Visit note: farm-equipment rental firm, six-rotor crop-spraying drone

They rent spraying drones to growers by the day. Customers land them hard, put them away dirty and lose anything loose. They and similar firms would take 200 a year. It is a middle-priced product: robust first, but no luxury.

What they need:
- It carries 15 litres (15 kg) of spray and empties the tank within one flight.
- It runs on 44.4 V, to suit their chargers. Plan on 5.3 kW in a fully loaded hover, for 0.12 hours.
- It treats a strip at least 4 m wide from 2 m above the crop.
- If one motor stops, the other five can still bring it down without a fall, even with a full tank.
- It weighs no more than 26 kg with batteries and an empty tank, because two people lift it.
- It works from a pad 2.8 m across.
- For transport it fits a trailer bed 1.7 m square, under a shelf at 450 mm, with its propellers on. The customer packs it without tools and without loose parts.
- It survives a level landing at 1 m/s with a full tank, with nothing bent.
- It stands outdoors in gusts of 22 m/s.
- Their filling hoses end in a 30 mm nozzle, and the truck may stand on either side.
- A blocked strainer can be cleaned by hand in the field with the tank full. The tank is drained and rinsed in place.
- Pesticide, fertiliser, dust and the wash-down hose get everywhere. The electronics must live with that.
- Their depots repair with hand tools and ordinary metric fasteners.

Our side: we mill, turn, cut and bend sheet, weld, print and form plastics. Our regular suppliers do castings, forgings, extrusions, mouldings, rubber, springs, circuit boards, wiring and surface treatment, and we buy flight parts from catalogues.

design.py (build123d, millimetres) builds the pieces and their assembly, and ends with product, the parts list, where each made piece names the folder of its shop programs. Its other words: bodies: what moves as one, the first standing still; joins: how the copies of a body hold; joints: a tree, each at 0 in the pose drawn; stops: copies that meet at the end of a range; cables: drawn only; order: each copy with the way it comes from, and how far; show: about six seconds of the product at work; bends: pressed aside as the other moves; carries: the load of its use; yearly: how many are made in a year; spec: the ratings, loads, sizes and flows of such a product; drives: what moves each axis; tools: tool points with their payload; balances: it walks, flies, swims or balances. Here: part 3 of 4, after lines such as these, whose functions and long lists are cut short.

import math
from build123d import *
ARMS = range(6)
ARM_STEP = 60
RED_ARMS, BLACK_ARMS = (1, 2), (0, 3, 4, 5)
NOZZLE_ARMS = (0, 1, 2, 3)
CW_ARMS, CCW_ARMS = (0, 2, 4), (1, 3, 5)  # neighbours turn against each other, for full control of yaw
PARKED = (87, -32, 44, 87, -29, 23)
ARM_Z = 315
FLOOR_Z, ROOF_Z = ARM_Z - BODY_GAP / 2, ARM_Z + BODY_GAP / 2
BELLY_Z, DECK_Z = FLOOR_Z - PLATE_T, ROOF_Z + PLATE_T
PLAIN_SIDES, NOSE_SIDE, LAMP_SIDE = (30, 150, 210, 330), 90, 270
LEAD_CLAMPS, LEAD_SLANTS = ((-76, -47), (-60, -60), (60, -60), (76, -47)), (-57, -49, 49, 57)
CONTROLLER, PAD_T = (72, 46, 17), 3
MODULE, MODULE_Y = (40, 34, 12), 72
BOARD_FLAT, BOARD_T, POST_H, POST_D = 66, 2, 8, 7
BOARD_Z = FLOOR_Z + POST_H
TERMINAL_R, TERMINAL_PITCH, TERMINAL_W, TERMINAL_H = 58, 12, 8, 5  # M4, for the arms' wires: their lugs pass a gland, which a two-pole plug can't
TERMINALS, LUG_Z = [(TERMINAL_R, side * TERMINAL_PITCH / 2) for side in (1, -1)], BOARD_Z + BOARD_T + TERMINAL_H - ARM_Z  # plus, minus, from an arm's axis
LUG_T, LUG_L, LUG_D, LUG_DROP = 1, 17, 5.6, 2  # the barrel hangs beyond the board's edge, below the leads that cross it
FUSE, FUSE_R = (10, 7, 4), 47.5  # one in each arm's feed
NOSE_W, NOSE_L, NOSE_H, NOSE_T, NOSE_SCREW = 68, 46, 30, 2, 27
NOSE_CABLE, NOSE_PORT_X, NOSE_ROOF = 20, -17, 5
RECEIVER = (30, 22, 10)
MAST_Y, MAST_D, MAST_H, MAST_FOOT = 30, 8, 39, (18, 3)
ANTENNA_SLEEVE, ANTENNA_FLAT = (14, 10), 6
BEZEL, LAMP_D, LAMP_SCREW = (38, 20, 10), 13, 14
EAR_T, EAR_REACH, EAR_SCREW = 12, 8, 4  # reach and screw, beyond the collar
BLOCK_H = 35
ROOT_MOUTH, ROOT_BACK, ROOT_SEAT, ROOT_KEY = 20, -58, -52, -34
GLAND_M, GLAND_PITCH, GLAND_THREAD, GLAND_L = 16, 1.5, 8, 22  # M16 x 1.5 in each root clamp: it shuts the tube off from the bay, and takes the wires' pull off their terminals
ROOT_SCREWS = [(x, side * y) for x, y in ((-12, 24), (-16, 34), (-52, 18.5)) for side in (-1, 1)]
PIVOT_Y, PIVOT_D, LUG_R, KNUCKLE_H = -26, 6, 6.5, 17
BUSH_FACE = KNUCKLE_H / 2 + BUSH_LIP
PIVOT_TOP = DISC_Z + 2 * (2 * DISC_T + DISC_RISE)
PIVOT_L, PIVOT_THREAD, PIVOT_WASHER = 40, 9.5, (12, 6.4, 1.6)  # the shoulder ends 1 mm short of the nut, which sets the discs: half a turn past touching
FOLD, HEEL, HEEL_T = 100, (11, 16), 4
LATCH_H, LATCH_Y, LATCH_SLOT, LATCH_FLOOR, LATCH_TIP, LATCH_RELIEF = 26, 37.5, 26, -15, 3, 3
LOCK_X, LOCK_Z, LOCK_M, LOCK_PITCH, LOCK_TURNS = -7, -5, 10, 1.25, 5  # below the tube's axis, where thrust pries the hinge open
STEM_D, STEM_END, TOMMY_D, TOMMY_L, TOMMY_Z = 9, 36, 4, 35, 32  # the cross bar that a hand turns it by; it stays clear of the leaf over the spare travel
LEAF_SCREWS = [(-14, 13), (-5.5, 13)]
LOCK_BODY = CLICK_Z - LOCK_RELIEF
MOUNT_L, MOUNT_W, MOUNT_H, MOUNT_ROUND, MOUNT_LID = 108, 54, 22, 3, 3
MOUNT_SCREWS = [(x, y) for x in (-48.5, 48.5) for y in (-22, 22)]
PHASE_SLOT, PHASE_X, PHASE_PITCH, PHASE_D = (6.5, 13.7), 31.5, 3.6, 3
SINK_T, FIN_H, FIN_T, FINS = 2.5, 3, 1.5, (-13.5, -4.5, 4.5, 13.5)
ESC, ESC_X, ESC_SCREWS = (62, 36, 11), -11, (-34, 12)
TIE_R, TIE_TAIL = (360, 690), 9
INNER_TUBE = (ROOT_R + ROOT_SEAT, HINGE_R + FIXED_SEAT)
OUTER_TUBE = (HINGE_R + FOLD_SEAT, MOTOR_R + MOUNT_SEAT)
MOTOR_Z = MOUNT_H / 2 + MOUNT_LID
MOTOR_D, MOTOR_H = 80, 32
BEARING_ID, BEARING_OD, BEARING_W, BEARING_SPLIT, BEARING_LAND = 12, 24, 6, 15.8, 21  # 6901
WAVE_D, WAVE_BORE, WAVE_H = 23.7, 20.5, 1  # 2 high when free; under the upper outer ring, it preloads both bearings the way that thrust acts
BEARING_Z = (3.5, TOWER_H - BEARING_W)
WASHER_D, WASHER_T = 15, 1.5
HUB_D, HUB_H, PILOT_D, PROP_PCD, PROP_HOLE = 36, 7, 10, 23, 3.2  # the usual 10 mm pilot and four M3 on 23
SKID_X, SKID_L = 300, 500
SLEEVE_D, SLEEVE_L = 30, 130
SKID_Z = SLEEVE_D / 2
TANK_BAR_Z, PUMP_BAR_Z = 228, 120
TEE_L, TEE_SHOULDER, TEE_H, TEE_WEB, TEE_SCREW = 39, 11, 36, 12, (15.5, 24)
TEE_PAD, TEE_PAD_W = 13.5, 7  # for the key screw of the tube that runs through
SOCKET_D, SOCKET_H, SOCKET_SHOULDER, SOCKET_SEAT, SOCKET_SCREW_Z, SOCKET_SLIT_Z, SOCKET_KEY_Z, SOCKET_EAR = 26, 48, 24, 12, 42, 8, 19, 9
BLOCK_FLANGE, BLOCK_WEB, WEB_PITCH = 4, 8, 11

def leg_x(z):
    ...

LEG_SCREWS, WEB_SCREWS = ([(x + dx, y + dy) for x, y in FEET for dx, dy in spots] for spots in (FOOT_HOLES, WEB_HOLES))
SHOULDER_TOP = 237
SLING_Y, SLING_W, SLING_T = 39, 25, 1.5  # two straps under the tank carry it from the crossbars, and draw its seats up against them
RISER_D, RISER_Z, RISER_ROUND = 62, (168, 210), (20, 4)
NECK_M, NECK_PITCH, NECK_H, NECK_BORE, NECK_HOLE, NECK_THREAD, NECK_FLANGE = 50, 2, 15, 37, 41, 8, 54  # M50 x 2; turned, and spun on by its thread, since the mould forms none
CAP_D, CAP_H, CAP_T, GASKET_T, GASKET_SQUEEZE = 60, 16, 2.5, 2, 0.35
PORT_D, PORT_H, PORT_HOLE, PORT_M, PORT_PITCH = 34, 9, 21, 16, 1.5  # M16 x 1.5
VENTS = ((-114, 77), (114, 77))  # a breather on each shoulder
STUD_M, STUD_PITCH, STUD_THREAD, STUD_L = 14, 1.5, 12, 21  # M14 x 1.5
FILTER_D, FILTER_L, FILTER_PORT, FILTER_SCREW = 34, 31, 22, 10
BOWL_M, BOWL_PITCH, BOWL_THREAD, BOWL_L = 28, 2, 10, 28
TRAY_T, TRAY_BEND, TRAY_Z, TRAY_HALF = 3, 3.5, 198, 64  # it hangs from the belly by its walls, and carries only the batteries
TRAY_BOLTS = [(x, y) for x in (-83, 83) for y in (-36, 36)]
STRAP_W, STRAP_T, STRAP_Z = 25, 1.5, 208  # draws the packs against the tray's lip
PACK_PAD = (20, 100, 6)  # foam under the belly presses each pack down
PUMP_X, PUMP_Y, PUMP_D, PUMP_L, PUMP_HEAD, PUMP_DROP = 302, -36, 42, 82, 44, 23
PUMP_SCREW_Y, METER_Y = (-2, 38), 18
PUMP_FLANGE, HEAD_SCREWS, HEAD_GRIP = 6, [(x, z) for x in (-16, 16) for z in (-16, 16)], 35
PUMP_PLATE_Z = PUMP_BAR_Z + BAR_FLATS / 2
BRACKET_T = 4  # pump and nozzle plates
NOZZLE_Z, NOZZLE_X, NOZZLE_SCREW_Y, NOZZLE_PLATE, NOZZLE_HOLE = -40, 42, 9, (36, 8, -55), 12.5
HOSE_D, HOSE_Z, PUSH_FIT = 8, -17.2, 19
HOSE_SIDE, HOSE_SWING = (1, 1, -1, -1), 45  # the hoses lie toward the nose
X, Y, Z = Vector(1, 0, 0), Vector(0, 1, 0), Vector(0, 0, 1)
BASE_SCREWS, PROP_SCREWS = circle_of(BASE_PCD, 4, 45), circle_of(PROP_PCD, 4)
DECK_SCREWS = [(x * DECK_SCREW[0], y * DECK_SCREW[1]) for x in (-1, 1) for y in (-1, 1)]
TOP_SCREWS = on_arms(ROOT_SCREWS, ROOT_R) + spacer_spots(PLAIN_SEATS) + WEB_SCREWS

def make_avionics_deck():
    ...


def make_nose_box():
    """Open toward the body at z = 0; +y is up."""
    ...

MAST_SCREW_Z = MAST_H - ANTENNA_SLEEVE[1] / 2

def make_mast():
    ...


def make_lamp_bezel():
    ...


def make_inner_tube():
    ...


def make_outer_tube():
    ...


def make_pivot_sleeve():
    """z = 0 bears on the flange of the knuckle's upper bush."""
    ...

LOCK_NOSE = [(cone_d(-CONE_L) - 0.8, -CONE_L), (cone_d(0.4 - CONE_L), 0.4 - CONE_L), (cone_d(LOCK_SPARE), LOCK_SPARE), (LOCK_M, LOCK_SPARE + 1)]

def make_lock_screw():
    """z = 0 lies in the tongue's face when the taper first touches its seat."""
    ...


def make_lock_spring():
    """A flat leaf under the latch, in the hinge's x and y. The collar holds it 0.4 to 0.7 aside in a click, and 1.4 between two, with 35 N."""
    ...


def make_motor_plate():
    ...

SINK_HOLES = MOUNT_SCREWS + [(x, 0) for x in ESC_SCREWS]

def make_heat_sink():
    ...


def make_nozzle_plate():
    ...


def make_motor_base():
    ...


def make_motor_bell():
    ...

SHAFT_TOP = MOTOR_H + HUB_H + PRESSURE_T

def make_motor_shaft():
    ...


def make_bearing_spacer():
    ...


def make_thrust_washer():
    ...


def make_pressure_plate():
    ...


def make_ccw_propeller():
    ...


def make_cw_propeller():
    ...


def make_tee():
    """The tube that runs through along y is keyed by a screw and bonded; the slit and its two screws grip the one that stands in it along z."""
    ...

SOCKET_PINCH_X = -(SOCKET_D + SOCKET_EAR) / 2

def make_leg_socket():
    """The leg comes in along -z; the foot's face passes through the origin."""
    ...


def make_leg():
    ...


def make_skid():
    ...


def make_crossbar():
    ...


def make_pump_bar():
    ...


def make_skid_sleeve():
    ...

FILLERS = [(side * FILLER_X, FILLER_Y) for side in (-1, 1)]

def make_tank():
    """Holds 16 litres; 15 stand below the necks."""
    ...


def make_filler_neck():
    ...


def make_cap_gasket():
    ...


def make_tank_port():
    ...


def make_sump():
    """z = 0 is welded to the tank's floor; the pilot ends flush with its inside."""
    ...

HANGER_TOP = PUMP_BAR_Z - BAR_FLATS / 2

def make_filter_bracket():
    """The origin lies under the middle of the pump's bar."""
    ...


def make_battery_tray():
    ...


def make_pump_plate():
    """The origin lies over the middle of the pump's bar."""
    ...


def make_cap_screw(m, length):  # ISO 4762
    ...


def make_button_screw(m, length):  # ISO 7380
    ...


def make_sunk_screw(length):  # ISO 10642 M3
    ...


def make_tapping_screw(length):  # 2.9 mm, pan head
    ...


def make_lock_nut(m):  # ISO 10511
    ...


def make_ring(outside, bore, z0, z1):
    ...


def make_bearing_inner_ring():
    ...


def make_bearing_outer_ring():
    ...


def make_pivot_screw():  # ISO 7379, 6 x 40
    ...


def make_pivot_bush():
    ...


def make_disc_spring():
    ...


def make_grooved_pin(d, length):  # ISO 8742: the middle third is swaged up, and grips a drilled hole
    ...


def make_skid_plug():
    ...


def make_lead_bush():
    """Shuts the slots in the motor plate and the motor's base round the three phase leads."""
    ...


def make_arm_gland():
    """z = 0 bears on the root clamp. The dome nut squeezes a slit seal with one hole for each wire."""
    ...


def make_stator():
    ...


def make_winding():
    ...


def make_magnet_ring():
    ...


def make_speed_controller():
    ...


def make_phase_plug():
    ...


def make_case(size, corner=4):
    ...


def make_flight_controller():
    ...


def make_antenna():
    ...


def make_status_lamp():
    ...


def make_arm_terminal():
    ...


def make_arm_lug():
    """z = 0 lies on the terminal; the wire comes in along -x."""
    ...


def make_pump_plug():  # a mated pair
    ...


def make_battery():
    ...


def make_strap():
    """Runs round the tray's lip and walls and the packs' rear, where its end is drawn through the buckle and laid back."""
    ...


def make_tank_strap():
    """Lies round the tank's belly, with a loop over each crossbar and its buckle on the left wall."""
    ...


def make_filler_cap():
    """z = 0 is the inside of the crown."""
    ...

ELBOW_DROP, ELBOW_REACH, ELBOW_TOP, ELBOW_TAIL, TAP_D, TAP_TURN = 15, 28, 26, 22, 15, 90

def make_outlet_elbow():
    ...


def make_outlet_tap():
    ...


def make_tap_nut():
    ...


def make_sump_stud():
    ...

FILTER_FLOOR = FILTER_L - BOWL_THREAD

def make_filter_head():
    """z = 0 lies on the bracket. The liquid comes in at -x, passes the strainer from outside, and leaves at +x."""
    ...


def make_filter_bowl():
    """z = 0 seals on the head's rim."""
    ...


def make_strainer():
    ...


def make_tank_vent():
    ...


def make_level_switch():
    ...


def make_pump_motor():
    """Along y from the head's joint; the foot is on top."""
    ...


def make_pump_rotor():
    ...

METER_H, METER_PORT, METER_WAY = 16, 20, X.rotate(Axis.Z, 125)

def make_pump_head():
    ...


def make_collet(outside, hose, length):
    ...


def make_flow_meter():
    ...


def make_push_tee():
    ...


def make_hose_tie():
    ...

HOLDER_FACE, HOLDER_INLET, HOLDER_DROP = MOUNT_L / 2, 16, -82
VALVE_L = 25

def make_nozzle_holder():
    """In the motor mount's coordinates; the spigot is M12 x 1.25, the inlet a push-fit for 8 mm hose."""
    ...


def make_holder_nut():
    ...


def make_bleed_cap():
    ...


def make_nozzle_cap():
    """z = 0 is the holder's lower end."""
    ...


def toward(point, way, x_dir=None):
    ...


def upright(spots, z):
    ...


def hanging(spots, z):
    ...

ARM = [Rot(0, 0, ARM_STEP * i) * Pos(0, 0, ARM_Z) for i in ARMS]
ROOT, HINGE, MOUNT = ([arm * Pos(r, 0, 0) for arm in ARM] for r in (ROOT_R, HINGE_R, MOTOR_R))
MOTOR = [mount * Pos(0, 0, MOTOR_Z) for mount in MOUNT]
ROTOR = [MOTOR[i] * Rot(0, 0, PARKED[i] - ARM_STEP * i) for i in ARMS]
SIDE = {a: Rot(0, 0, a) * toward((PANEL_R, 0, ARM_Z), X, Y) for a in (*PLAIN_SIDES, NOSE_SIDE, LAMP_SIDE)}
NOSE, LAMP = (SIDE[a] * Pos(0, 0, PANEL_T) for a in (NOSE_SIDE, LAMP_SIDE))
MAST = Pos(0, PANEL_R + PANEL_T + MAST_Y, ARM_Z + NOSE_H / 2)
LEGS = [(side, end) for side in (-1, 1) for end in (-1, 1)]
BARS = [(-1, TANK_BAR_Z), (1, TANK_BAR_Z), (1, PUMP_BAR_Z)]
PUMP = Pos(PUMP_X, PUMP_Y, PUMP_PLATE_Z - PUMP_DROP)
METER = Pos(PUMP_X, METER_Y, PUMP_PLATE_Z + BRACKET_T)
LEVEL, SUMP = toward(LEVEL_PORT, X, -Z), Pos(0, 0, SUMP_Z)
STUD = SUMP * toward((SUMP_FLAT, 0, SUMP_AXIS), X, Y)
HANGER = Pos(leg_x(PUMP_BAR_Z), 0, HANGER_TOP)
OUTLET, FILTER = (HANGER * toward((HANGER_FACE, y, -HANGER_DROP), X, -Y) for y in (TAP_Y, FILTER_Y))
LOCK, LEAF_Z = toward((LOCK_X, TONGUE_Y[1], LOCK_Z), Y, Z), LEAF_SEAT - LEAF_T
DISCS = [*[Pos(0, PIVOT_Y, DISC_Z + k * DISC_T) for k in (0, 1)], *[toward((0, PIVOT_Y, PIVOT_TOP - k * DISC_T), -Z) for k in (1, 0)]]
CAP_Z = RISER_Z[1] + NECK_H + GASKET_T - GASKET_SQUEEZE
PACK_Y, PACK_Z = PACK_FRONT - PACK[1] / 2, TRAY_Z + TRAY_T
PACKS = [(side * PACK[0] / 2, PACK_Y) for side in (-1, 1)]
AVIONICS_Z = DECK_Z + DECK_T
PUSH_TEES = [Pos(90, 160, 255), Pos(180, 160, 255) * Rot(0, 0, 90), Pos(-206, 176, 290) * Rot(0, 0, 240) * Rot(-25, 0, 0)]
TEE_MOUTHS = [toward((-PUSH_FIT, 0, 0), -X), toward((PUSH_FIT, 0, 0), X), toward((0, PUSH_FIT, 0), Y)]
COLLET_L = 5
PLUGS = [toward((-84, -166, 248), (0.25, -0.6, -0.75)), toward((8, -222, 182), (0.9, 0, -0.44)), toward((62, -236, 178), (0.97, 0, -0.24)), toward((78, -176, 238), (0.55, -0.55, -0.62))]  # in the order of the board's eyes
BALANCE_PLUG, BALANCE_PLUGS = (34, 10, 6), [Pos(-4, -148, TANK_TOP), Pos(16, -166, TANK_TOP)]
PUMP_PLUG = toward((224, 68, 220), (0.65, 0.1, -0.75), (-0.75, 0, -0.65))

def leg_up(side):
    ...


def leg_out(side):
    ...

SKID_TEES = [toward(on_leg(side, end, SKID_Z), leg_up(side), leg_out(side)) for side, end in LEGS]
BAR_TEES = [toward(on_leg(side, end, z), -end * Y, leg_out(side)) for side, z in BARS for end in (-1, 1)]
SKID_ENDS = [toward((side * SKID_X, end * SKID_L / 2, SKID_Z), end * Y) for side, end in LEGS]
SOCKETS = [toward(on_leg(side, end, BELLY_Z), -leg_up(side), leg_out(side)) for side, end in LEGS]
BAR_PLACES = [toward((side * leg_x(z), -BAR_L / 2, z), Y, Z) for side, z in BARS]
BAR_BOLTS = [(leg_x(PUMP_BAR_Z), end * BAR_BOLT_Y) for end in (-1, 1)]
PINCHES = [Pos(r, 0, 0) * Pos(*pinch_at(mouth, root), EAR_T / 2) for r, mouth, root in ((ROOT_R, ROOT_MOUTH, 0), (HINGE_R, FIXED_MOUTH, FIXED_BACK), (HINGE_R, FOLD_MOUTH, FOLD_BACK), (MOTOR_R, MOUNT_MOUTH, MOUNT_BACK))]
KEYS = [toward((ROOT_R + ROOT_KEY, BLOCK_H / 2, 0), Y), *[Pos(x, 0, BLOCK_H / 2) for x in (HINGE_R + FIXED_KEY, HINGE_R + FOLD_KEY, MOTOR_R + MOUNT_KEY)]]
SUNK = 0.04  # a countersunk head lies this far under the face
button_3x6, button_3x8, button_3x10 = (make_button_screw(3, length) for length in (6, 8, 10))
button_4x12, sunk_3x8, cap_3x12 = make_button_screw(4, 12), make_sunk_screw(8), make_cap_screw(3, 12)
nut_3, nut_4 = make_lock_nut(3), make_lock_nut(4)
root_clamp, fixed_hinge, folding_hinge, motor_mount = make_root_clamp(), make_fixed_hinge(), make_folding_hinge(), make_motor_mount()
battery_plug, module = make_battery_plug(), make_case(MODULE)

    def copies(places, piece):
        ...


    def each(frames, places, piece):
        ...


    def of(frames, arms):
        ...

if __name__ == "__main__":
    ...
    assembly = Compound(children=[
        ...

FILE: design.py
        *copies(hanging(LEAD_CLAMPS, BELLY_Z + SUNK), make_sunk_screw(10)),  # Clamp screw
        *each(ARM, [Pos(FUSE_R, 0, BOARD_Z + BOARD_T - ARM_Z)], make_case(FUSE, 1)),  # Arm fuse
        *each(ARM, upright(TERMINALS, LUG_Z - TERMINAL_H), make_arm_terminal()),  # Arm terminal
        *each(ARM, upright(TERMINALS, LUG_Z), make_arm_lug()),  # Arm lug
        *each(ARM, upright(TERMINALS, LUG_Z + LUG_T), make_button_screw(4, 8)),  # Lug screw
        Pos(0, 0, DECK_Z) * make_avionics_deck(),  # Avionics deck-1
        *copies(upright(DECK_SCREWS, AVIONICS_Z), button_3x10),  # Deck screw
        *copies(hanging(DECK_SCREWS, ROOF_Z), nut_3),  # Deck nut
        Pos(0, 0, AVIONICS_Z) * make_case((CONTROLLER[0] - 12, CONTROLLER[1] - 4, PAD_T)),  # Damping pad-1
        Pos(0, 0, AVIONICS_Z + PAD_T) * make_flight_controller(),  # Flight controller-1
        Pos(0, -MODULE_Y, AVIONICS_Z) * module,  # Power module-1
        Pos(0, MODULE_Y, AVIONICS_Z) * module,  # Telemetry radio-1
        NOSE * make_nose_box(),  # Nose box-1
        NOSE * Pos(5, 0, 0) * make_case(RECEIVER, 2),  # Receiver-1
        *each([SIDE[NOSE_SIDE]], hanging([(-NOSE_SCREW, 0), (NOSE_SCREW, 0)], 0), make_tapping_screw(9.5)),  # Nose screw
        MAST * make_mast(),  # Mast-1
        MAST * toward((0, 0, -NOSE_ROOF), -Z) * make_lock_nut(6),  # Mast nut-1
        MAST * Pos(0, 0, MAST_H) * make_antenna(),  # Antenna-1
        MAST * toward((0, ANTENNA_FLAT, MAST_SCREW_Z), Y) * button_3x8,  # Antenna screw-1
        LAMP * make_lamp_bezel(),  # Lamp bezel-1
        LAMP * make_status_lamp(),  # Status lamp-1
        *each([LAMP], upright([(-LAMP_SCREW, 0), (LAMP_SCREW, 0)], BEZEL[2]), make_button_screw(3, 20)),  # Lamp screw
        *each([SIDE[LAMP_SIDE]], hanging([(-LAMP_SCREW, 0), (LAMP_SCREW, 0)], 0), nut_3),  # Lamp nut

        *copies(of(ROOT, BLACK_ARMS), root_clamp),  # Root clamp
        *copies(of(ROOT, RED_ARMS), root_clamp),  # Red root clamp
        *each(ROOT, [toward((ROOT_BACK, 0, 0), -X, -Y)], make_arm_gland()),  # Arm gland
        *each(ARM, [toward((INNER_TUBE[0], 0, 0), X, Y)], make_inner_tube()),  # Inner tube
        *copies(of(HINGE, BLACK_ARMS), fixed_hinge),  # Fixed hinge
        *copies(of(HINGE, RED_ARMS), fixed_hinge),  # Red fixed hinge
        *copies(of(HINGE, BLACK_ARMS), folding_hinge),  # Folding hinge
        *copies(of(HINGE, RED_ARMS), folding_hinge),  # Red folding hinge
        *each(HINGE, [toward((0, PIVOT_Y, side * KNUCKLE_H / 2), side * Z) for side in (1, -1)], make_pivot_bush()),  # Pivot bush
        *each(HINGE, [Pos(0, PIVOT_Y, BUSH_FACE)], make_pivot_sleeve()),  # Pivot sleeve
        *each(HINGE, DISCS, make_disc_spring()),  # Pivot spring
        *each(HINGE, [Pos(0, PIVOT_Y, PIVOT_TOP)], make_pivot_screw()),  # Pivot screw
        *each(HINGE, hanging([(0, PIVOT_Y)], -BLOCK_H / 2), make_ring(*PIVOT_WASHER[:2], 0, PIVOT_WASHER[2])),  # Pivot washer
        *each(HINGE, hanging([(0, PIVOT_Y)], -BLOCK_H / 2 - PIVOT_WASHER[2]), make_lock_nut(5)),  # Pivot nut
        *each(HINGE, [LOCK], make_lock_screw()),  # Lock screw
        *each(HINGE, [LOCK * toward((-TOMMY_L / 2, 0, TOMMY_Z), X)], make_grooved_pin(TOMMY_D, TOMMY_L)),  # Lock bar
        *each(HINGE, [Pos(0, 0, LEAF_Z)], make_lock_spring()),  # Lock spring
        *each(HINGE, hanging(LEAF_SCREWS, LEAF_Z), button_3x6),  # Spring screw
        *each(ARM, [toward((OUTER_TUBE[0], 0, 0), X, Y)], make_outer_tube()),  # Outer tube
        *each(ARM, PINCHES, cap_3x12),  # Pinch screw
        *each(ARM, KEYS, button_3x6),  # Key screw
        *copies(of(MOUNT, BLACK_ARMS), motor_mount),  # Motor mount
        *copies(of(MOUNT, RED_ARMS), motor_mount),  # Red motor mount
        *each(MOUNT, [Pos(0, 0, MOUNT_H / 2)], make_motor_plate()),  # Motor plate
        *each(MOUNT, [Pos(PHASE_X, 0, MOUNT_H / 2)], make_lead_bush()),  # Lead bush
        *each(MOUNT, upright(MOUNT_SCREWS, MOTOR_Z - SUNK), sunk_3x8),  # Plate screw
        *each(MOUNT, [Pos(0, 0, -MOUNT_H / 2)], make_heat_sink()),  # Heat sink
        *each(MOUNT, hanging(SINK_HOLES, -MOUNT_H / 2 - SINK_T), button_3x8),  # Sink screw
        *each(MOUNT, [Pos(ESC_X, 0, -MOUNT_H / 2)], make_speed_controller()),  # Speed controller
        *each(MOUNT, [Pos(ESC_X, 0, -MOUNT_H / 2)], make_phase_plug()),  # Phase plug

        *copies(MOTOR, make_motor_base()),  # Motor base
        *each(MOTOR, hanging(BASE_SCREWS, -MOUNT_LID), make_button_screw(4, 8)),  # Motor screw
        *each(MOTOR, [Pos(0, 0, z) for z in BEARING_Z], make_bearing_outer_ring()),  # Bearing outer ring
        *each(ROTOR, [Pos(0, 0, z) for z in BEARING_Z], make_bearing_inner_ring()),  # Bearing inner ring
        *each(MOTOR, [Pos(0, 0, BEARING_Z[1] - WAVE_H)], make_ring(WAVE_D, WAVE_BORE, 0, WAVE_H)),  # Wave spring
        *copies(MOTOR, make_stator()),  # Stator
        *copies(MOTOR, make_winding()),  # Winding
        *copies(ROTOR, make_magnet_ring()),  # Magnet ring
        *copies(ROTOR, make_motor_bell()),  # Motor bell
        *copies(ROTOR, make_motor_shaft()),  # Motor shaft
        *each(ROTOR, [Pos(0, 0, BEARING_Z[0] - WASHER_T)], make_thrust_washer()),  # Thrust washer
        *each(ROTOR, [Pos(0, 0, BEARING_Z[0] + BEARING_W)], make_bearing_spacer()),  # Bearing spacer
        *each(ROTOR, hanging([(0, 0)], BEARING_Z[0] - WASHER_T), make_button_screw(4, 10)),  # Shaft screw
        *each(of(ROTOR, CW_ARMS), [Pos(0, 0, MOTOR_H)], make_cw_propeller()),  # CW propeller
        *each(of(ROTOR, CCW_ARMS), [Pos(0, 0, MOTOR_H)], make_ccw_propeller()),  # CCW propeller

        *each(ROTOR, [Pos(0, 0, MOTOR_H + HUB_H)], make_pressure_plate()),  # Pressure plate
        *each(ROTOR, upright(PROP_SCREWS, SHAFT_TOP), make_button_screw(3, 16)),  # Propeller screw

        *each(of(MOUNT, NOZZLE_ARMS), [toward((HOLDER_FACE, 0, 0), X, Y)], make_nozzle_plate()),  # Nozzle plate
        *each(of(MOUNT, NOZZLE_ARMS), [toward((HOLDER_FACE + BRACKET_T, side * NOZZLE_SCREW_Y, 0), X) for side in (-1, 1)], button_3x10),  # Nozzle screw
        *copies(of(MOUNT, NOZZLE_ARMS), make_nozzle_holder()),  # Nozzle holder
        *each(of(MOUNT, NOZZLE_ARMS), [toward((HOLDER_FACE + BRACKET_T, 0, NOZZLE_Z), X)], make_holder_nut()),  # Holder nut
        *each(of(MOUNT, NOZZLE_ARMS), [toward((HOLDER_FACE + BRACKET_T + VALVE_L, 0, NOZZLE_Z), X)], make_bleed_cap()),  # Bleed cap
        *each(of(MOUNT, NOZZLE_ARMS), [Pos(NOZZLE_X, 0, HOLDER_DROP)], make_nozzle_cap()),  # Nozzle cap
        *each([ARM[i] * Rot(HOSE_SIDE[i] * HOSE_SWING, 0, 0) for i in NOZZLE_ARMS], [Pos(r, 0, 0) for r in TIE_R], make_hose_tie()),  # Hose tie
        *copies(PUSH_TEES, make_push_tee()),  # Hose tee
        *each(PUSH_TEES, TEE_MOUTHS, make_collet(15, HOSE_D, COLLET_L)),  # Tee collet

        *copies(SOCKETS, make_leg_socket()),  # Leg socket
        *copies(upright(LEG_SCREWS, FLOOR_Z + BLOCK_FLANGE), button_4x12),  # Leg screw
        *each(SOCKETS, [toward((SOCKET_PINCH_X, EAR_T / 2, SOCKET_SCREW_Z), Y)], make_cap_screw(4, 12)),  # Socket screw
        *each(SOCKETS, [toward((0, SOCKET_D / 2, SOCKET_KEY_Z), Y)], button_3x6),  # Socket key screw
        *each(SKID_TEES, [Pos(0, 0, TEE_SHOULDER)], make_leg()),  # Leg
        *copies([toward((side * SKID_X, -SKID_L / 2, SKID_Z), Y, leg_out(side)) for side in (-1, 1)], make_skid()),  # Skid
        *each(SKID_ENDS, [Pos(0, 0, -SLEEVE_L)], make_skid_sleeve()),  # Skid sleeve
        *copies(SKID_ENDS, make_skid_plug()),  # Skid plug
        *copies(SKID_TEES + BAR_TEES, make_tee()),  # Tee
        *each(SKID_TEES + BAR_TEES, [toward((TEE_WEB / 2, side * TEE_SCREW[0], TEE_SCREW[1]), X) for side in (-1, 1)], cap_3x12),  # Tee screw
        *each(SKID_TEES + BAR_TEES, [toward((TEE_PAD, 0, 0), X)], button_3x8),  # Tee key screw
        *copies(BAR_PLACES[:2], make_crossbar()),  # Crossbar
        BAR_PLACES[2] * make_pump_bar(),  # Pump bar-1
        *copies(upright(BAR_BOLTS, PUMP_PLATE_Z + BRACKET_T), make_button_screw(4, 35)),  # Crossbar bolt
        *copies(hanging(BAR_BOLTS, HANGER_TOP - TRAY_T), nut_4),  # Crossbar nut

        Location() * make_tank(),  # Tank-1
        *copies(upright(FILLERS, RISER_Z[1]), make_filler_neck()),  # Filler neck
        *copies(upright(FILLERS, CAP_Z - GASKET_T), make_cap_gasket()),  # Cap gasket
        *copies(upright(FILLERS, CAP_Z), make_filler_cap()),  # Filler cap
        *copies([Pos(0, end * SLING_Y, 0) for end in (-1, 1)], make_tank_strap()),  # Tank strap
        *copies([*upright(VENTS, SHOULDER_TOP), LEVEL], make_tank_port()),  # Tank port
        *copies(upright(VENTS, SHOULDER_TOP + PORT_H), make_tank_vent()),  # Tank vent
        LEVEL * Pos(0, 0, PORT_H) * make_level_switch(),  # Level switch-1
        SUMP * make_sump(),  # Sump-1
        STUD * make_sump_stud(),  # Sump stud-1
        HANGER * make_filter_bracket(),  # Filter bracket-1
        OUTLET * make_outlet_elbow(),  # Outlet elbow-1
        OUTLET * make_outlet_tap(),  # Outlet tap-1
        OUTLET * toward((0, 0, -TRAY_T), -Z) * make_tap_nut(),  # Tap nut-1
        FILTER * make_filter_head(),  # Filter head-1
        FILTER * Pos(0, 0, FILTER_L) * make_filter_bowl(),  # Filter bowl-1
        FILTER * Pos(0, 0, FILTER_FLOOR) * make_strainer(),  # Strainer-1
        *each([FILTER], hanging([(-FILTER_SCREW, 0), (FILTER_SCREW, 0)], -TRAY_T), make_button_screw(4, 10)),  # Filter screw
        Pos(0, 0, TRAY_Z) * make_battery_tray(),  # Battery tray-1
        *copies(hanging(TRAY_BOLTS, BELLY_Z - TRAY_T), button_4x12),  # Tray bolt
        *copies(upright(TRAY_BOLTS, FLOOR_Z), nut_4),  # Tray nut
        *copies(upright(PACKS, PACK_Z), make_battery()),  # Battery
        *copies([toward((x, y, BELLY_Z), -Z, X) for x, y in PACKS], make_case(PACK_PAD, 2)),  # Battery pad
        Pos(0, 0, STRAP_Z) * make_strap(),  # Battery strap-1
        *copies(PLUGS[::3], battery_plug),  # Red battery plug
        *copies(PLUGS[1:3], battery_plug),  # Black battery plug
        *copies(BALANCE_PLUGS, make_case(BALANCE_PLUG, 1)),  # Balance plug
        PUMP_PLUG * make_pump_plug(),  # Pump plug-1
        Pos(leg_x(PUMP_BAR_Z), 0, PUMP_PLATE_Z) * make_pump_plate(),  # Pump plate-1
        PUMP * make_pump_motor(),  # Pump motor-1
        PUMP * make_pump_rotor(),  # Pump rotor-1
        PUMP * make_pump_head(),  # Pump head-1
        *each([PUMP], [toward((x, -HEAD_GRIP, z), -Y) for x, z in HEAD_SCREWS], make_cap_screw(3, 40)),  # Head screw
        PUMP * toward((0, -PUMP_HEAD, 0), -Y) * make_collet(23, 12, 8),  # Pump collet-1
        METER * make_flow_meter(),  # Flow meter-1
        METER * Pos(0, 0, METER_H) * make_ring(20, 4, 0, 3),  # Meter lid-1
        *each([METER], upright([(0, y - METER_Y) for y in PUMP_SCREW_Y], 3), button_4x12),  # Pump screw
    ])


# ================================================================ product
def made(folder, material, finish, **more):
    return {"folder": folder, "material": material, "finish": finish, **more}


def unit(name, finish, material, grams, **more):
    return {"bought": name, "finish": finish, "material": material, "grams": grams, **more}


def fastener(name, finish="blackened steel"):
    return {"bought": f"{name} stainless", "finish": finish, "material": "stainless steel 304"}


def screw(name, finish="blackened steel"):
    """A screw that has no lock nut."""
    return {**fastener(name, finish), "bought": f"{name} stainless with locking patch"}


def thread(male, d, pitch, start, end):
    return {"male": male, "d": d, "pitch": pitch, "from": list(start), "to": list(end)}


ALLOY, STRONG_ALLOY, BENT_ALLOY, LAMINATE = "aluminium 6061-T6", "aluminium 7075-T6", "aluminium 5052-H32", "phenolic laminate"
STAINLESS, SPRING_STEEL = "stainless steel 303", "stainless spring steel 301"
BLACK, RED, CARBON, WHITE, GREEN, BLUE = "#16161a anodised", "#b0141c anodised", "#222226 plastic", "#f1f1ee plastic", "#1c9a5a plastic", "#1c6fe0 plastic"
DARK = "#1a1a1c plastic"
STATOR_NAME = "frameless outrunner motor 7018, 36 slots, 42 poles, 135 rpm/V, 50 V, 40 A rated, 60 A peak"
PUMP_NAME, HEAD_NAME = "brushless pump motor 48 V 60 W, 3,500 rpm, with driver and eccentric", "diaphragm pump head 5 L/min, 3.5 bar, push-fit ports"
METER_NAME, TEE_NAME = "turbine flow meter 5 V, 0.3 to 6 L/min, push-fit ports", "push-fit tee 8 mm"
HOLDER_NAME, VALVE_NAME = "nozzle holder with anti-drip valve and 110 degree flat fan tip, 0.6 L/min", "cap nut M12 x 1.25 with air bleed valve"
TAP_NAME, FILTER_NAME = "bulkhead elbow tap M16 x 1.5, for 12 mm hose", "suction filter with sealed screw-off bowl and 50 mesh strainer, for 12 mm hose"
LOCK_THREAD = [thread(False, LOCK_M, LOCK_PITCH, (LOCK_X, LATCH_Y, LOCK_Z), (LOCK_X, LATCH_SLOT, LOCK_Z))]
PORT_THREAD = [thread(True, PORT_M, PORT_PITCH, (0, 0, 0), (0, 0, -PORT_H))]

PIECES = {
    "Bottom plate": made("bottom_plate", ALLOY, BLACK),
    "Top plate": made("top_plate", ALLOY, BLACK),
    "Side panel": made("side_panel", LAMINATE, CARBON),
    "Nose panel": made("nose_panel", ALLOY, BLACK),
    "Lamp panel": made("lamp_panel", LAMINATE, CARBON),
    "Spacer": made("spacer", ALLOY, BLACK),
    "Leg block": made("leg_block", ALLOY, BLACK),
    "Canopy": made("canopy", "ASA", "#f01410 plastic"),
    "Canopy gasket": made("canopy_gasket", "foam", "black rubber"),
    "Power board": made("power_board", "FR4", "green plastic"),
    "Board post": made("board_post", "acetal (POM)", DARK),
    "Avionics deck": made("avionics_deck", BENT_ALLOY, BLACK),
    "Nose box": made("nose_box", "PA12", DARK),
    "Mast": made("mast", ALLOY, BLACK),
    "Lamp bezel": made("lamp_bezel", "PA12", DARK),
    "Root clamp": made("root_clamp", ALLOY, BLACK),
    "Red root clamp": made("root_clamp", ALLOY, RED),
    "Inner tube": made("inner_tube", STRONG_ALLOY, BLACK),
    "Outer tube": made("outer_tube", ALLOY, BLACK),
    "Fixed hinge": made("fixed_hinge", ALLOY, BLACK, threads=LOCK_THREAD),
    "Red fixed hinge": made("fixed_hinge", ALLOY, RED, threads=LOCK_THREAD),
    "Folding hinge": made("folding_hinge", ALLOY, BLACK),
    "Red folding hinge": made("folding_hinge", ALLOY, RED),
    "Pivot sleeve": made("pivot_sleeve", STAINLESS, "stainless steel"),
    "Lock screw": made("lock_screw", STAINLESS, "stainless steel", threads=[thread(True, LOCK_M, LOCK_PITCH, (0, 0, LOCK_BODY), (0, 0, LOCK_NOSE[-1][1]))]),
    "Lock spring": made("lock_spring", SPRING_STEEL, "stainless steel", flexible=True),
    "Motor mount": made("motor_mount", ALLOY, BLACK),
    "Red motor mount": made("motor_mount", ALLOY, RED),
    "Motor plate": made("motor_plate", ALLOY, BLACK),
    "Heat sink": made("heat_sink", "aluminium 6063-T6", BLACK),
    "Motor base": made("motor_base", ALLOY, BLACK),
    "Motor bell": made("motor_bell", ALLOY, BLACK),
    "Motor shaft": made("motor_shaft", STAINLESS, "stainless steel"),
    "Bearing spacer": made("bearing_spacer", STAINLESS, "stainless steel"),
    "Thrust washer": made("thrust_washer", "stainless steel 304", "stainless steel"),
    "Pressure plate": made("pressure_plate", ALLOY, "aluminium"),
    "Nozzle plate": made("nozzle_plate", ALLOY, BLACK),
    "Leg socket": made("leg_socket", ALLOY, BLACK),
    "Leg": made("leg", STRONG_ALLOY, BLACK),
    "Skid": made("skid", ALLOY, BLACK),
    "Skid sleeve": made("skid_sleeve", "foam", "#b5ad2e plastic"),
    "Tee": made("tee", ALLOY, BLACK),
    "Crossbar": made("crossbar", ALLOY, BLACK),
    "Pump bar": made("pump_bar", ALLOY, BLACK),
    "Tank": made("tank", "HDPE", WHITE),
    "Filler neck": made("filler_neck", "HDPE", WHITE),
    "Cap gasket": made("cap_gasket", "rubber FKM", "black rubber"),
    "Tank port": made("tank_port", "HDPE", WHITE),
    "Sump": made("sump", "HDPE", WHITE),
    "Filter bracket": made("filter_bracket", BENT_ALLOY, BLACK),
    "Battery tray": made("battery_tray", BENT_ALLOY, BLACK),
    "Pump plate": made("pump_plate", ALLOY, BLACK),

    **{name: screw("ISO7380 M3x6") for name in ("Key screw", "Socket key screw", "Spring screw")},
    **{name: screw("ISO7380 M3x8") for name in ("Panel screw", "Sink screw", "Tee key screw", "Antenna screw")},
    **{name: screw("ISO10642 M3x8") for name in ("Top screw", "Belly screw", "Plate screw")},
    **{name: screw("ISO4762 M3x12") for name in ("Pinch screw", "Tee screw")},
    **{name: fastener(f"ISO10511 M{m}", "stainless steel") for name, m in (("Deck nut", 3), ("Post nut", 3), ("Lamp nut", 3), ("Crossbar nut", 4), ("Tray nut", 4), ("Pivot nut", 5), ("Mast nut", 6))},
    "Nose screw": fastener("TAPPING 2.9x9.5", "stainless steel"),
    "Nozzle screw": screw("ISO7380 M3x10"),
    "Lamp screw": fastener("ISO7380 M3x20"),
    "Socket screw": screw("ISO4762 M4x12"),
    "Motor screw": screw("ISO7380 M4x8"),
    "Lug screw": screw("ISO7380 M4x8", "stainless steel"),
    "Leg screw": screw("ISO7380 M4x12"),
    "Clamp screw": screw("ISO10642 M3x10"),
    "Canopy screw": screw("ISO7380 M3x12", "stainless steel"),
    "Deck screw": fastener("ISO7380 M3x10"),
    "Post screw": fastener("ISO10642 M3x20"),
    "Shaft screw": fastener("ISO7380 M4x10"),
    "Propeller screw": screw("ISO7380 M3x16"),
    "Crossbar bolt": fastener("ISO7380 M4x35", "stainless steel"),
    "Tray bolt": fastener("ISO7380 M4x12"),
    "Filter screw": screw("ISO7380 M4x10", "stainless steel"),
    "Pump screw": screw("ISO7380 M4x12", "stainless steel"),
    "Head screw": screw("ISO4762 M3x40", "stainless steel"),
    "Pivot washer": fastener("ISO7089 M6", "stainless steel"),
    "Lock bar": unit("centre-grooved pin ISO 8742 4 x 35, stainless", "stainless steel", STAINLESS, 3.5),
    "Bearing outer ring": {"bought": "BEARING 6901"},
    "Bearing inner ring": {"bought": "BEARING 6901"},
    "Pivot screw": unit("shoulder screw ISO 7379 6 x 40, M5", "stainless steel", "stainless steel 304", 12, threads=[thread(True, 5, 0.8, (0, 0, -PIVOT_L), (0, 0, -PIVOT_L - PIVOT_THREAD))]),
    "Pivot bush": unit("flanged bronze bush 6 x 8 x 8, 150 MPa", "phosphor bronze", "phosphor bronze", 2),
    "Pivot spring": unit("disc spring DIN 2093 A 12.5 x 6.2 x 0.7, stainless", "stainless steel", SPRING_STEEL, 0.5),
    "Wave spring": unit("wave spring washer 20.5 x 23.7 x 2, 60 N at 1 mm", "stainless steel", SPRING_STEEL, 0.3),
    "Lead clamp": unit("stand-off P-clip 6.5 mm, M3", DARK, "PA6", 2, threads=[thread(False, 3, 0.5, (0, 0, 0), (0, 0, 10))]),
    "Grommet": unit("split sealing grommet 6.5 x 14 x 2.5", "black rubber", "rubber", 1),
    "Pump grommet": unit("split sealing grommet for five leads, 14 x 2.5", "black rubber", "rubber", 1),
    "Nose grommet": unit("split sealing grommet for two leads, 10 x 2", "black rubber", "rubber", 0.4),
    "Antenna grommet": unit("split sealing grommet 3 x 10 x 5", "black rubber", "rubber", 0.8),
    "Skid plug": unit("ribbed rubber tube plug 18 x 1.5", "black rubber", "rubber", 2.5),
    "Lead bush": unit("oval sealing grommet for three 3 mm leads, 6.5 x 13.7 x 5", "black rubber", "silicone", 0.3),
    "Arm gland": unit("cable gland M16 x 1.5 with strain relief and slit three-hole seal", DARK, "PA6", 6, threads=[thread(True, GLAND_M, GLAND_PITCH, (0, 0, 0), (0, 0, -GLAND_THREAD))]),
    "CW propeller": unit("carbon propeller 28 x 9.2 inch, clockwise, balanced, 6,000 rpm", CARBON, "carbon fibre", 90),
    "CCW propeller": unit("carbon propeller 28 x 9.2 inch, anticlockwise, balanced, 6,000 rpm", CARBON, "carbon fibre", 90),
    "Stator": unit(STATOR_NAME, "dark grey paint", "electrical steel M270-35A", 245),
    "Winding": unit(STATOR_NAME, "copper", "copper", 130),
    "Magnet ring": unit(STATOR_NAME, "#16161a paint", "mild steel S235", 140),
    "Speed controller": unit("brushless speed controller 6 to 14 cells, 80 A, potted", DARK, "ABS", 85, threads=[thread(False, 3, 0.5, (x - ESC_X, 0, 0), (x - ESC_X, 0, 7)) for x in ESC_SCREWS]),
    "Phase plug": unit("MR60 three-pole plug 60 A", "#e8b818 plastic", "PA6", 5),
    "Arm fuse": unit("surface-mount fuse 80 A, 75 V DC", "#d8d8d4 plastic", "FR4", 1),
    "Arm terminal": unit("solder-on power terminal M4, 80 A", "copper", "copper", 2.3, threads=[thread(False, 4, 0.7, (0, 0, TERMINAL_H), (0, 0, 0))]),
    "Arm lug": unit("crimped ring lug M4 for 12 AWG", "copper", "copper", 1.5),
    "Red battery plug": unit("anti-spark plug pair 8 mm, 200 A, red, keyed for plus", "#d8201c plastic", "PA6", 20),
    "Black battery plug": unit("plug pair 8 mm, 200 A, black, keyed for minus", DARK, "PA6", 20),
    "Balance plug": unit("balance and thermistor plug, 15 ways", "#d8d8d4 plastic", "PA6", 2),
    "Pump plug": unit("sealed plug pair, 2 x 10 A and 3 signal pins, keyed", DARK, "PA6", 9),
    "Battery": unit("lithium polymer flight pack 12S 44.4 V 11 Ah 25C with balance lead and thermistor", "#2a2c36 plastic", "PVC", 2600),
    "Battery strap": unit("hook-and-loop strap 25 x 850 with buckle", DARK, "fabric", 24, flexible=True),
    "Tank strap": unit("two-part polyester lashing strap 25 x 750 with loop ends and stainless cam buckle, 125 daN", DARK, "fabric", 60, flexible=True),
    "Battery pad": unit("adhesive foam strip 20 x 100 x 6", "dark grey plastic", "foam", 1),
    "Damping pad": unit("adhesive damping foam pad 60 x 42 x 3", "dark grey plastic", "foam", 2),
    "Flight controller": unit("agricultural flight controller 5 V 3 W with gyros, accelerometers and barometer", "dark grey paint", ALLOY, 90),
    "Power module": unit("power module 12 to 60 V in, 5 V 3 A out, with voltage sensing", DARK, "ABS", 35),
    "Telemetry radio": unit("telemetry radio 5 V 1 W", DARK, "ABS", 25),
    "Receiver": unit("radio control receiver 2.4 GHz 5 V", DARK, "ABS", 10),
    "Antenna": unit("satellite antenna with compass 5 V", DARK, "ABS", 40),
    "Status lamp": unit("status LED module 5 V 0.5 W", WHITE, "PC", 4),
    "Filler cap": unit("screw cap M50 x 2", WHITE, "PP", 18, threads=[thread(False, NECK_M, NECK_PITCH, (0, 0, CAP_T - CAP_H), (0, 0, -GASKET_T))]),
    "Outlet elbow": unit(TAP_NAME, DARK, "PP", 16, threads=PORT_THREAD),
    "Outlet tap": unit(TAP_NAME, DARK, "PP", 4),
    "Tap nut": unit("back nut M16 x 1.5", DARK, "PP", 1, threads=[thread(False, PORT_M, PORT_PITCH, (0, 0, 0), (0, 0, 5))]),
    "Sump stud": unit("push-fit stud M14 x 1.5 with seal, for 12 mm hose", WHITE, "PP", 6, threads=[thread(True, STUD_M, STUD_PITCH, (0, 0, 0), (0, 0, 2 - STUD_THREAD))]),
    "Filter head": unit(FILTER_NAME, DARK, "PP", 24, threads=[thread(False, BOWL_M, BOWL_PITCH, (0, 0, FILTER_L), (0, 0, FILTER_FLOOR)), *[thread(False, 4, 0.7, (side * FILTER_SCREW, 0, 0), (side * FILTER_SCREW, 0, 9)) for side in (-1, 1)]]),
    "Filter bowl": unit(FILTER_NAME, "clear", "PA6", 10, threads=[thread(True, BOWL_M, BOWL_PITCH, (0, 0, 0), (0, 0, 0.5 - BOWL_THREAD))]),
    "Strainer": unit(FILTER_NAME, "stainless steel", "stainless steel 316", 6),
    "Tank vent": unit("high-flow membrane breather M16 x 1.5 with seal, 4 litres of air a minute at 70 mbar", DARK, "PP", 6, threads=PORT_THREAD),
    "Level switch": unit("optical level switch M16 x 1.5 with seal, 5 V", DARK, "PP", 12, threads=PORT_THREAD),
    "Pump motor": unit(PUMP_NAME, BLACK, ALLOY, 200, threads=[thread(False, 4, 0.7, (0, y - PUMP_Y, PUMP_DROP), (0, y - PUMP_Y, PUMP_DROP - 10)) for y in PUMP_SCREW_Y]
                       + [thread(False, 3, 0.5, (x, 0, z), (x, PUMP_FLANGE, z)) for x, z in HEAD_SCREWS]),
    "Pump rotor": unit(PUMP_NAME, "steel", "steel C45", 110),
    "Pump head": unit(HEAD_NAME, "#a8a294 plastic", "PP", 78),
    "Pump collet": unit(HEAD_NAME, BLUE, "acetal (POM)", 2),
    "Flow meter": unit(METER_NAME, DARK, "acetal (POM)", 30),
    "Meter lid": unit(METER_NAME, WHITE, "acetal (POM)", 2),
    "Hose tee": unit(TEE_NAME, DARK, "acetal (POM)", 9),
    "Tee collet": unit(TEE_NAME, BLUE, "acetal (POM)", 0.5),
    "Hose tie": unit("cable tie 4.8 x 200", DARK, "PA6", 1, flexible=True),
    "Nozzle holder": unit(HOLDER_NAME, DARK, "PP", 26, threads=[thread(True, 12, 1.25, (HOLDER_FACE + 16, 0, NOZZLE_Z), (HOLDER_FACE, 0, NOZZLE_Z))]),
    "Holder nut": unit(VALVE_NAME, DARK, "PP", 9, threads=[thread(False, 12, 1.25, (0, 0, 0), (0, 0, 15)), thread(False, 6, 1, (0, 0, VALVE_L), (0, 0, 15))]),
    "Bleed cap": unit(VALVE_NAME, "#6cc29a plastic", "PP", 2, threads=[thread(True, 6, 1, (0, 0, -8), (0, 0, 0))]),
    "Nozzle cap": unit(HOLDER_NAME, GREEN, "PP", 6),
}


# ---------------------------------------------------------------- names of copies
def named(piece, first, count=1):
    return [f"{piece}-{k + 1}" for k in range(first, first + count)]


def share(piece, i, count=1):
    """The copies of a piece that belong to arm (or leg, or tee) i."""
    return named(piece, i * count, count)


def one(piece, i):
    return f"{piece}-{i + 1}"


def coloured(piece, i):
    return one(f"Red {piece.lower()}", RED_ARMS.index(i)) if i in RED_ARMS else one(piece, BLACK_ARMS.index(i))


def propeller_of(i):
    return one("CW propeller", CW_ARMS.index(i)) if i in CW_ARMS else one("CCW propeller", CCW_ARMS.index(i))


def spot(place, x=0, y=0, z=0):
    return [round(v, 3) for v in (place * Pos(x, y, z)).position]


def aim(place, x=0, y=0, z=0):
    return [round(v, 5) for v in ((place * Pos(x, y, z)).position - place.position).normalized()]


NOZZLE_PIECES = ("Nozzle plate", "Nozzle holder", "Holder nut", "Bleed cap", "Nozzle cap")
BODIES = {"frame": ["Bottom plate-1"], "pump rotor": ["Pump rotor-1"], "tap": ["Outlet tap-1"], "bowl": ["Filter bowl-1", "Strainer-1"], **{f"cap {k + 1}": [one("Filler cap", k), one("Cap gasket", k)] for k in range(2)}}
JOINTS = [{"name": "pump", "type": "hinge", "on": "frame", "moves": "pump rotor", "at": spot(PUMP), "axis": [0, 1, 0]},
          {"name": "tap", "type": "hinge", "on": "frame", "moves": "tap", "at": spot(OUTLET), "axis": aim(OUTLET, z=1), "range": [0, TAP_TURN], "holds_by": ["Outlet tap-1", "Outlet elbow-1"]},
          {"name": "filter", "type": "screw", "on": "frame", "moves": "bowl", "at": spot(FILTER, z=FILTER_L), "axis": aim(FILTER, z=1), "pitch": BOWL_PITCH, "range": [0, 360 * BOWL_THREAD / BOWL_PITCH], "comes_out": True},
          *[{"name": f"filler {k + 1}", "type": "screw", "on": "frame", "moves": f"cap {k + 1}", "at": [*FILLERS[k], CAP_Z], "axis": [0, 0, 1], "pitch": NECK_PITCH, "range": [0, 8 * 360], "comes_out": True} for k in range(2)]]
DRIVES = [{"joint": "pump", "by": ["Pump motor-1", "Pump rotor-1"], "rated": 0.15, "peak": 0.35, "speed": 3500 * 6}]
STOPS = [{"joint": "tap", "at": at, "between": ["Outlet tap-1", "Outlet elbow-1"]} for at in (0, TAP_TURN)]
JOINS = []
UNLOCKED = LOCK_TURNS * 360
SQUARE = [((ARM_STEP * i - PARKED[i]) % 180 - 90) * (-1 if i in CW_ARMS else 1) for i in ARMS]
for i in ARMS:
    n, fixed, folding, mount = i + 1, coloured("Fixed hinge", i), coloured("Folding hinge", i), coloured("Motor mount", i)
    BODIES[f"arm {n}"] = [folding, mount, *[one(p, i) for p in ("Outer tube", "Motor plate", "Lead bush", "Heat sink", "Speed controller", "Phase plug", "Motor base", "Wave spring", "Stator", "Winding")],
                          *share("Pivot bush", i, 2), *share("Pinch screw", i, 4)[2:], *share("Key screw", i, 4)[2:], *share("Plate screw", i, 4), *share("Sink screw", i, 6),
                          *share("Motor screw", i, 4), *share("Bearing outer ring", i, 2)]
    BODIES[f"lock {n}"] = [one("Lock screw", i), one("Lock bar", i)]
    BODIES[f"rotor {n}"] = [*[one(p, i) for p in ("Motor bell", "Magnet ring", "Motor shaft", "Bearing spacer", "Thrust washer", "Shaft screw", "Pressure plate")], propeller_of(i),
                            *share("Bearing inner ring", i, 2), *share("Propeller screw", i, 4)]
    JOINTS += [
        {"name": f"lock {n}", "type": "screw", "on": "frame", "moves": f"lock {n}", "at": spot(HINGE[i], LOCK_X, LATCH_Y, LOCK_Z), "axis": aim(ARM[i], y=1), "pitch": LOCK_PITCH, "range": [0, UNLOCKED],
         "holds_by": [one("Lock spring", i), one("Lock screw", i)]},
        {"name": f"fold {n}", "type": "hinge", "on": "frame", "moves": f"arm {n}", "at": spot(HINGE[i], 0, PIVOT_Y), "axis": [0, 0, -1], "range": [0, FOLD], "after": {f"lock {n}": UNLOCKED, f"rotor {(i - 1) % 6 + 1}": SQUARE[i - 1]},
         "holds_by": [one("Lock screw", i), folding]},  # holds the arm open; the pivot's disc springs hold it folded
        {"name": f"rotor {n}", "type": "hinge", "on": f"arm {n}", "moves": f"rotor {n}", "at": spot(MOTOR[i]), "axis": [0, 0, -1 if i in CW_ARMS else 1]}]
    DRIVES += [{"joint": f"rotor {n}", "by": [one("Stator", i), one("Magnet ring", i)], "rated": 2.8, "peak": 4.2, "speed": 4800 * 6}]
    STOPS += [{"joint": f"fold {n}", "at": at, "between": [folding, fixed]} for at in (0, FOLD)]
    STOPS += [{"joint": f"lock {n}", "at": at, "between": [one("Lock screw", i), other]} for at, other in ((0, folding), (UNLOCKED, one("Lock spring", i)))]
    JOINS += [[coloured("Root clamp", i), one("Inner tube", i), "clamp"], [fixed, one("Inner tube", i), "clamp"], [folding, one("Outer tube", i), "clamp"], [mount, one("Outer tube", i), "clamp"],
              *[[bush, folding, "press"] for bush in share("Pivot bush", i, 2)], [one("Lock bar", i), one("Lock screw", i), "press"],
              [share("Bearing outer ring", i, 2)[0], one("Motor base", i), "glue"],  # retaining compound
              [one("Lead bush", i), one("Motor plate", i), "glue"], [one("Stator", i), one("Motor base", i), "glue"], [one("Magnet ring", i), one("Motor bell", i), "glue"], [one("Motor shaft", i), one("Motor bell", i), "press"],
              [one("Shaft screw", i), one("Motor shaft", i), "glue"],  # thread locker
              *[[part, "Power board-1", "solder"] for part in (one("Arm fuse", i), *share("Arm terminal", i, 2))],
              [one("Phase plug", i), one("Speed controller", i), "press"]]  # plugged in and held by its sprung contacts
    if i in NOZZLE_ARMS:
        inner_tie, outer_tie = share("Hose tie", i, 2)
        BODIES[f"arm {n}"] += [*[one(p, i) for p in NOZZLE_PIECES], *share("Nozzle screw", i, 2), outer_tie]
        JOINS += [[inner_tie, one("Inner tube", i), "tie"], [outer_tie, one("Outer tube", i), "tie"]]


def bar_tee(bar, end):
    return len(LEGS) + 2 * bar + (end > 0)


BAR_NAMES = [*named("Crossbar", 0, 2), "Pump bar-1"]
for k, (side, end) in enumerate(LEGS):
    skid = one("Skid", side > 0)
    JOINS += [[one("Leg socket", k), one("Leg", k), "clamp"], [one("Tee", k), one("Leg", k), "clamp"], [one("Skid sleeve", k), skid, "glue"], [one("Skid plug", k), skid, "press"]]
    JOINS += [[one("Tee", k), skid, "glue"]]  # retaining compound, here and on the legs
    for b, bar in enumerate(BARS):
        if bar[0] == side:
            JOINS += [[one("Tee", bar_tee(b, end)), one("Leg", k), "glue"], [one("Tee", bar_tee(b, end)), BAR_NAMES[b], "clamp"]]
JOINS += [[fitting, "Tank-1", "weld"] for fitting in (*named("Filler neck", 0, 2), *named("Tank port", 0, 3), "Sump-1")]  # spin-welded
JOINS += [[strap, held, "tie"] for strap in named("Tank strap", 0, 2) for held in ("Tank-1", *BAR_NAMES[:2])]  # drawn tight through their buckles
JOINS += [[one("Cap gasket", k), one("Filler cap", k), "press"] for k in range(2)]  # pushed in behind the cap's thread
JOINS += [[grommet, "Bottom plate-1", "snap"] for grommet in (*named("Grommet", 0, 4), "Pump grommet-1")] + [["Nose grommet-1", "Nose panel-1", "snap"], ["Antenna grommet-1", "Nose box-1", "snap"]]
JOINS += [["Battery strap-1", held, "tie"] for held in ("Battery tray-1", "Battery-1", "Battery-2")]  # drawn tight through its buckle, with 150 mm laid back on itself
JOINS += [["Canopy gasket-1", "Top plate-1", "glue"], *[[pad, "Bottom plate-1", "glue"] for pad in named("Battery pad", 0, 2)]]  # self-adhesive
JOINS += [[module, "Avionics deck-1", "glue"] for module in ("Damping pad-1", "Power module-1", "Telemetry radio-1")]  # foam tape, here and below
JOINS += [["Flight controller-1", "Damping pad-1", "glue"], ["Receiver-1", "Nose panel-1", "glue"]]


# ---------------------------------------------------------------- order of assembly
UP, DOWN = [0, 0, 1], [0, 0, -1]


def put(copies, way=None, travel=30):
    step = {"put": [copies] if isinstance(copies, str) else copies}
    return {**step, "from": way, "travel": travel} if way else step


def group(name, steps, way=None, travel=30):
    return [{"group": name, "steps": steps}, put(f"@{name}", way, travel)]


def bearing(i, k):
    return [one("Bearing outer ring", 2 * i + k), one("Bearing inner ring", 2 * i + k)]


def motor_steps(i):
    return [put(one("Motor base", i)), put(bearing(i, 0), DOWN), put(one("Bearing spacer", i), UP), put(one("Wave spring", i), UP), put(bearing(i, 1), UP), put([one("Stator", i), one("Winding", i)], UP),
            *group(f"bell {i + 1}", [put(one("Motor bell", i)), put(one("Motor shaft", i), UP, 40), put(one("Magnet ring", i), DOWN)], UP, 40),
            put(one("Thrust washer", i), DOWN), put(one("Shaft screw", i), DOWN), put(one("Motor plate", i), DOWN), put([*share("Motor screw", i, 4), one("Lead bush", i)], DOWN)]


def arm_steps(i):
    out, side = aim(ARM[i], x=1), aim(ARM[i], y=1)
    keys, pinches, bushes, sink_screws = share("Key screw", i, 4), share("Pinch screw", i, 4), share("Pivot bush", i, 2), share("Sink screw", i, 6)
    steps = [put(coloured("Root clamp", i)), put(one("Arm gland", i), aim(ARM[i], x=-1)), put(one("Inner tube", i), out, 90), put(keys[0], side), put(pinches[0], UP),
             put(coloured("Fixed hinge", i), out, 70), put([keys[1], pinches[1]], UP),
             *group(f"knuckle {i + 1}", [put(coloured("Folding hinge", i)), put(bushes[0], UP), put(bushes[1], DOWN)], out, 40),
             put(one("Pivot sleeve", i), UP), *[put(disc, UP) for disc in share("Pivot spring", i, 4)],
             put(one("Pivot screw", i), UP, 55), put(one("Pivot washer", i), DOWN), put(one("Pivot nut", i), DOWN),
             *group(f"thumb screw {i + 1}", [put(one("Lock screw", i)), put(one("Lock bar", i), UP)], side), put(one("Lock spring", i), DOWN), put(share("Spring screw", i, 2), DOWN),
             put(one("Outer tube", i), out, 60), put([keys[2], pinches[2]], UP), put(coloured("Motor mount", i), out, 60), put([keys[3], pinches[3]], UP),
             *group(f"controller {i + 1}", [put(one("Heat sink", i)), put(one("Speed controller", i), UP), put(sink_screws[4:], DOWN)], DOWN), put(sink_screws[:4], DOWN),
             {"put": [one("Phase plug", i)], "path": [[8 * v for v in out], [0, 0, 30]]},  # the motor's leads reach it while the motor is held 50 mm above the box
             *group(f"motor {i + 1}", motor_steps(i), UP), put(share("Plate screw", i, 4), UP)]
    if i in NOZZLE_ARMS:
        steps += [put(one("Nozzle plate", i), out), put(share("Nozzle screw", i, 2), out), put([one("Nozzle holder", i), one("Nozzle cap", i)], aim(ARM[i], x=-1), 25), put(one("Holder nut", i), out), put(one("Bleed cap", i), out)]
    return steps


def side_frame_steps(side):
    near, far = (LEGS.index((side, end)) for end in (-1, 1))
    bars = [b for b, bar in enumerate(BARS) if bar[0] == side]
    along, outward = list(leg_up(side)), list(leg_out(side))
    steps = [put(one("Skid", side > 0)), put(one("Tee", near), [0, -1, 0], 190), put(one("Tee", far), [0, 1, 0], 190), put([one("Leg", near), one("Leg", far)], along)]
    for b in reversed(bars):
        steps += group(f"bar {b + 1}", [put(BAR_NAMES[b]), put(one("Tee", bar_tee(b, -1)), [0, -1, 0]), put(one("Tee", bar_tee(b, 1)), [0, 1, 0])], along, 240)
    tees = [near, far, *[bar_tee(b, end) for b in bars for end in (-1, 1)]]
    return steps + [put([one("Tee key screw", k) for k in tees], outward), put([s for k in (near, far) for s in share("Tee screw", k, 2)], outward),
                    put([one("Leg socket", near), one("Leg socket", far)], along, 50),
                    *[put([one("Socket key screw", k), one("Socket screw", k)], aim(SOCKETS[k], y=1)) for k in (near, far)],
                    *[put(one(piece, k), [0, end, 0], 140) for piece in ("Skid sleeve", "Skid plug") for k, end in ((near, -1), (far, 1))]]


def panel_steps(k, angle):
    out, back = aim(SIDE[angle], z=1), aim(SIDE[angle], z=-1)
    if angle == NOSE_SIDE:
        steps = group("nose", [put("Nose panel-1"), put("Nose grommet-1", back), put("Receiver-1", out),
                               *group("mast", [put("Nose box-1"), put(["Mast-1", "Antenna grommet-1"], UP), {"put": ["Mast nut-1"], "path": [[0, 0, -10], [0, -45, 0]]}], out), put(named("Nose screw", 0, 2), back)], out)
    elif angle == LAMP_SIDE:
        steps = group("lamp", [put("Lamp bezel-1"), put("Status lamp-1", back), put("Lamp panel-1", back), put(named("Lamp screw", 0, 2), out), put(named("Lamp nut", 0, 2), back)], out)
    else:
        steps = [put(one("Side panel", k), out)]
    return steps + [put(share("Panel screw", k, 2), out)]


ROOT_SCREW_COUNT = len(ARMS) * len(ROOT_SCREWS)
ORDER = [
    put("Tank-1"), put([*named("Filler neck", 0, 2), *named("Tank port", 0, 2)], UP), put("Tank port-3", [1, 0, 0]), put("Sump-1", DOWN),
    put(named("Tank vent", 0, 2), UP), put(["Level switch-1", "Sump stud-1"], [1, 0, 0]),
    *group("left frame", side_frame_steps(-1), [-1, 0, 0], 200), *group("right frame", side_frame_steps(1), [1, 0, 0], 200),
    *group("pump", [put(["Pump motor-1", "Pump rotor-1"]), put(["Pump head-1", "Pump collet-1"], [0, -1, 0]), put(named("Head screw", 0, 4), [0, -1, 0], 45),
                    put("Pump plate-1", UP), put(["Flow meter-1", "Meter lid-1"], UP), put(named("Pump screw", 0, 2), UP)], [1, 0, 0], 60),
    *group("filter", [put("Filter bracket-1"), put(["Outlet elbow-1", "Outlet tap-1"], [1, 0, 0]), put("Tap nut-1", [-1, 0, 0]),
                      put(["Filter head-1", "Filter bowl-1", "Strainer-1"], [1, 0, 0]), put(named("Filter screw", 0, 2), [-1, 0, 0])], DOWN, 30),

    put(named("Crossbar bolt", 0, 2), UP, 40), {"put": named("Crossbar nut", 0, 2), "path": [[0, 0, -14], [40, 0, 0]]},
    *[put(named("Tee screw", 2 * bar_tee(b, -1), 4), list(leg_out(side))) for b, (side, z) in enumerate(BARS)],  # once the bolts have turned the pump's bar to its place
    {"put": named("Tank strap", 0, 2), "in_place": "wound"},
    *group("airframe", [
        put("Bottom plate-1"), put([*named("Spacer", 0, 6), *named("Lead clamp", 0, 4)], UP),
        put([*named("Grommet", 0, 4), "Pump grommet-1", *named("Battery pad", 0, 2), *named("Belly screw", ROOT_SCREW_COUNT, 6), *named("Post screw", 0, 4), *named("Clamp screw", 0, 4)], DOWN), put(named("Board post", 0, 4), UP),
        put("Battery tray-1", DOWN), put(named("Tray bolt", 0, 4), DOWN), put(named("Tray nut", 0, 4), UP),
        *group("board", [put("Power board-1"), put([*named("Arm terminal", 0, 12), *named("Arm fuse", 0, 6)], UP)], UP), put(named("Post nut", 0, 4), UP),
        *[step for i in ARMS for step in (*group(f"boom {i + 1}", arm_steps(i), UP, 60), put(share("Belly screw", i, len(ROOT_SCREWS)), DOWN), put(share("Arm lug", i, 2), UP), put(share("Lug screw", i, 2), UP))],
    ], UP, 80),
    put(named("Leg block", 0, 4), UP, 40), put(named("Leg screw", 0, len(LEG_SCREWS)), UP),
    *[step for k, angle in enumerate(SIDE) for step in panel_steps(k, angle)],
    *group("roof", [put("Top plate-1"), put("Avionics deck-1", UP), put(named("Deck screw", 0, 4), UP), put(named("Deck nut", 0, 4), DOWN),
                    put(["Damping pad-1", "Power module-1", "Telemetry radio-1"], UP), put("Flight controller-1", UP)], UP, 70),
    put(named("Top screw", 0, len(TOP_SCREWS)), UP), put("Canopy gasket-1", UP), put("Canopy-1", UP, 60), put(named("Canopy screw", 0, 4), UP),
    put("Antenna-1", UP), put("Antenna screw-1", [0, 1, 0]), put("Pump plug-1", [1, 0, 0]),
    *[put([one("Hose tee", k), *share("Tee collet", k, 3)], [0, 1, 0] if k < 2 else DOWN, 60) for k in range(3)],
    {"put": named("Hose tie", 0, 8), "in_place": "tied"},
    put("Battery-1", [0, -1, 0], 300), put("Battery-2", [0, -1, 0], 300), {"put": ["Battery strap-1"], "in_place": "wound"},
    put([*named("Red battery plug", 0, 2), *named("Black battery plug", 0, 2), *named("Balance plug", 0, 2)], [0, -1, 0], 60),
    *[step for k in range(2) for step in group(f"lid {k + 1}", [put(one("Filler cap", k)), put(one("Cap gasket", k), DOWN)], UP)],
    put([propeller_of(i) for i in ARMS], UP), put(named("Pressure plate", 0, 6), UP), put(named("Propeller screw", 0, 24), UP),
]


# ---------------------------------------------------------------- cables and hoses
def route(d, finish, *points):
    """points: (body, place, position, heading), the last two in the place's coordinates."""
    return {"d": d, "finish": finish, "through": [[body, spot(place, *at), aim(place, *heading)] for body, place, at, heading in points]}
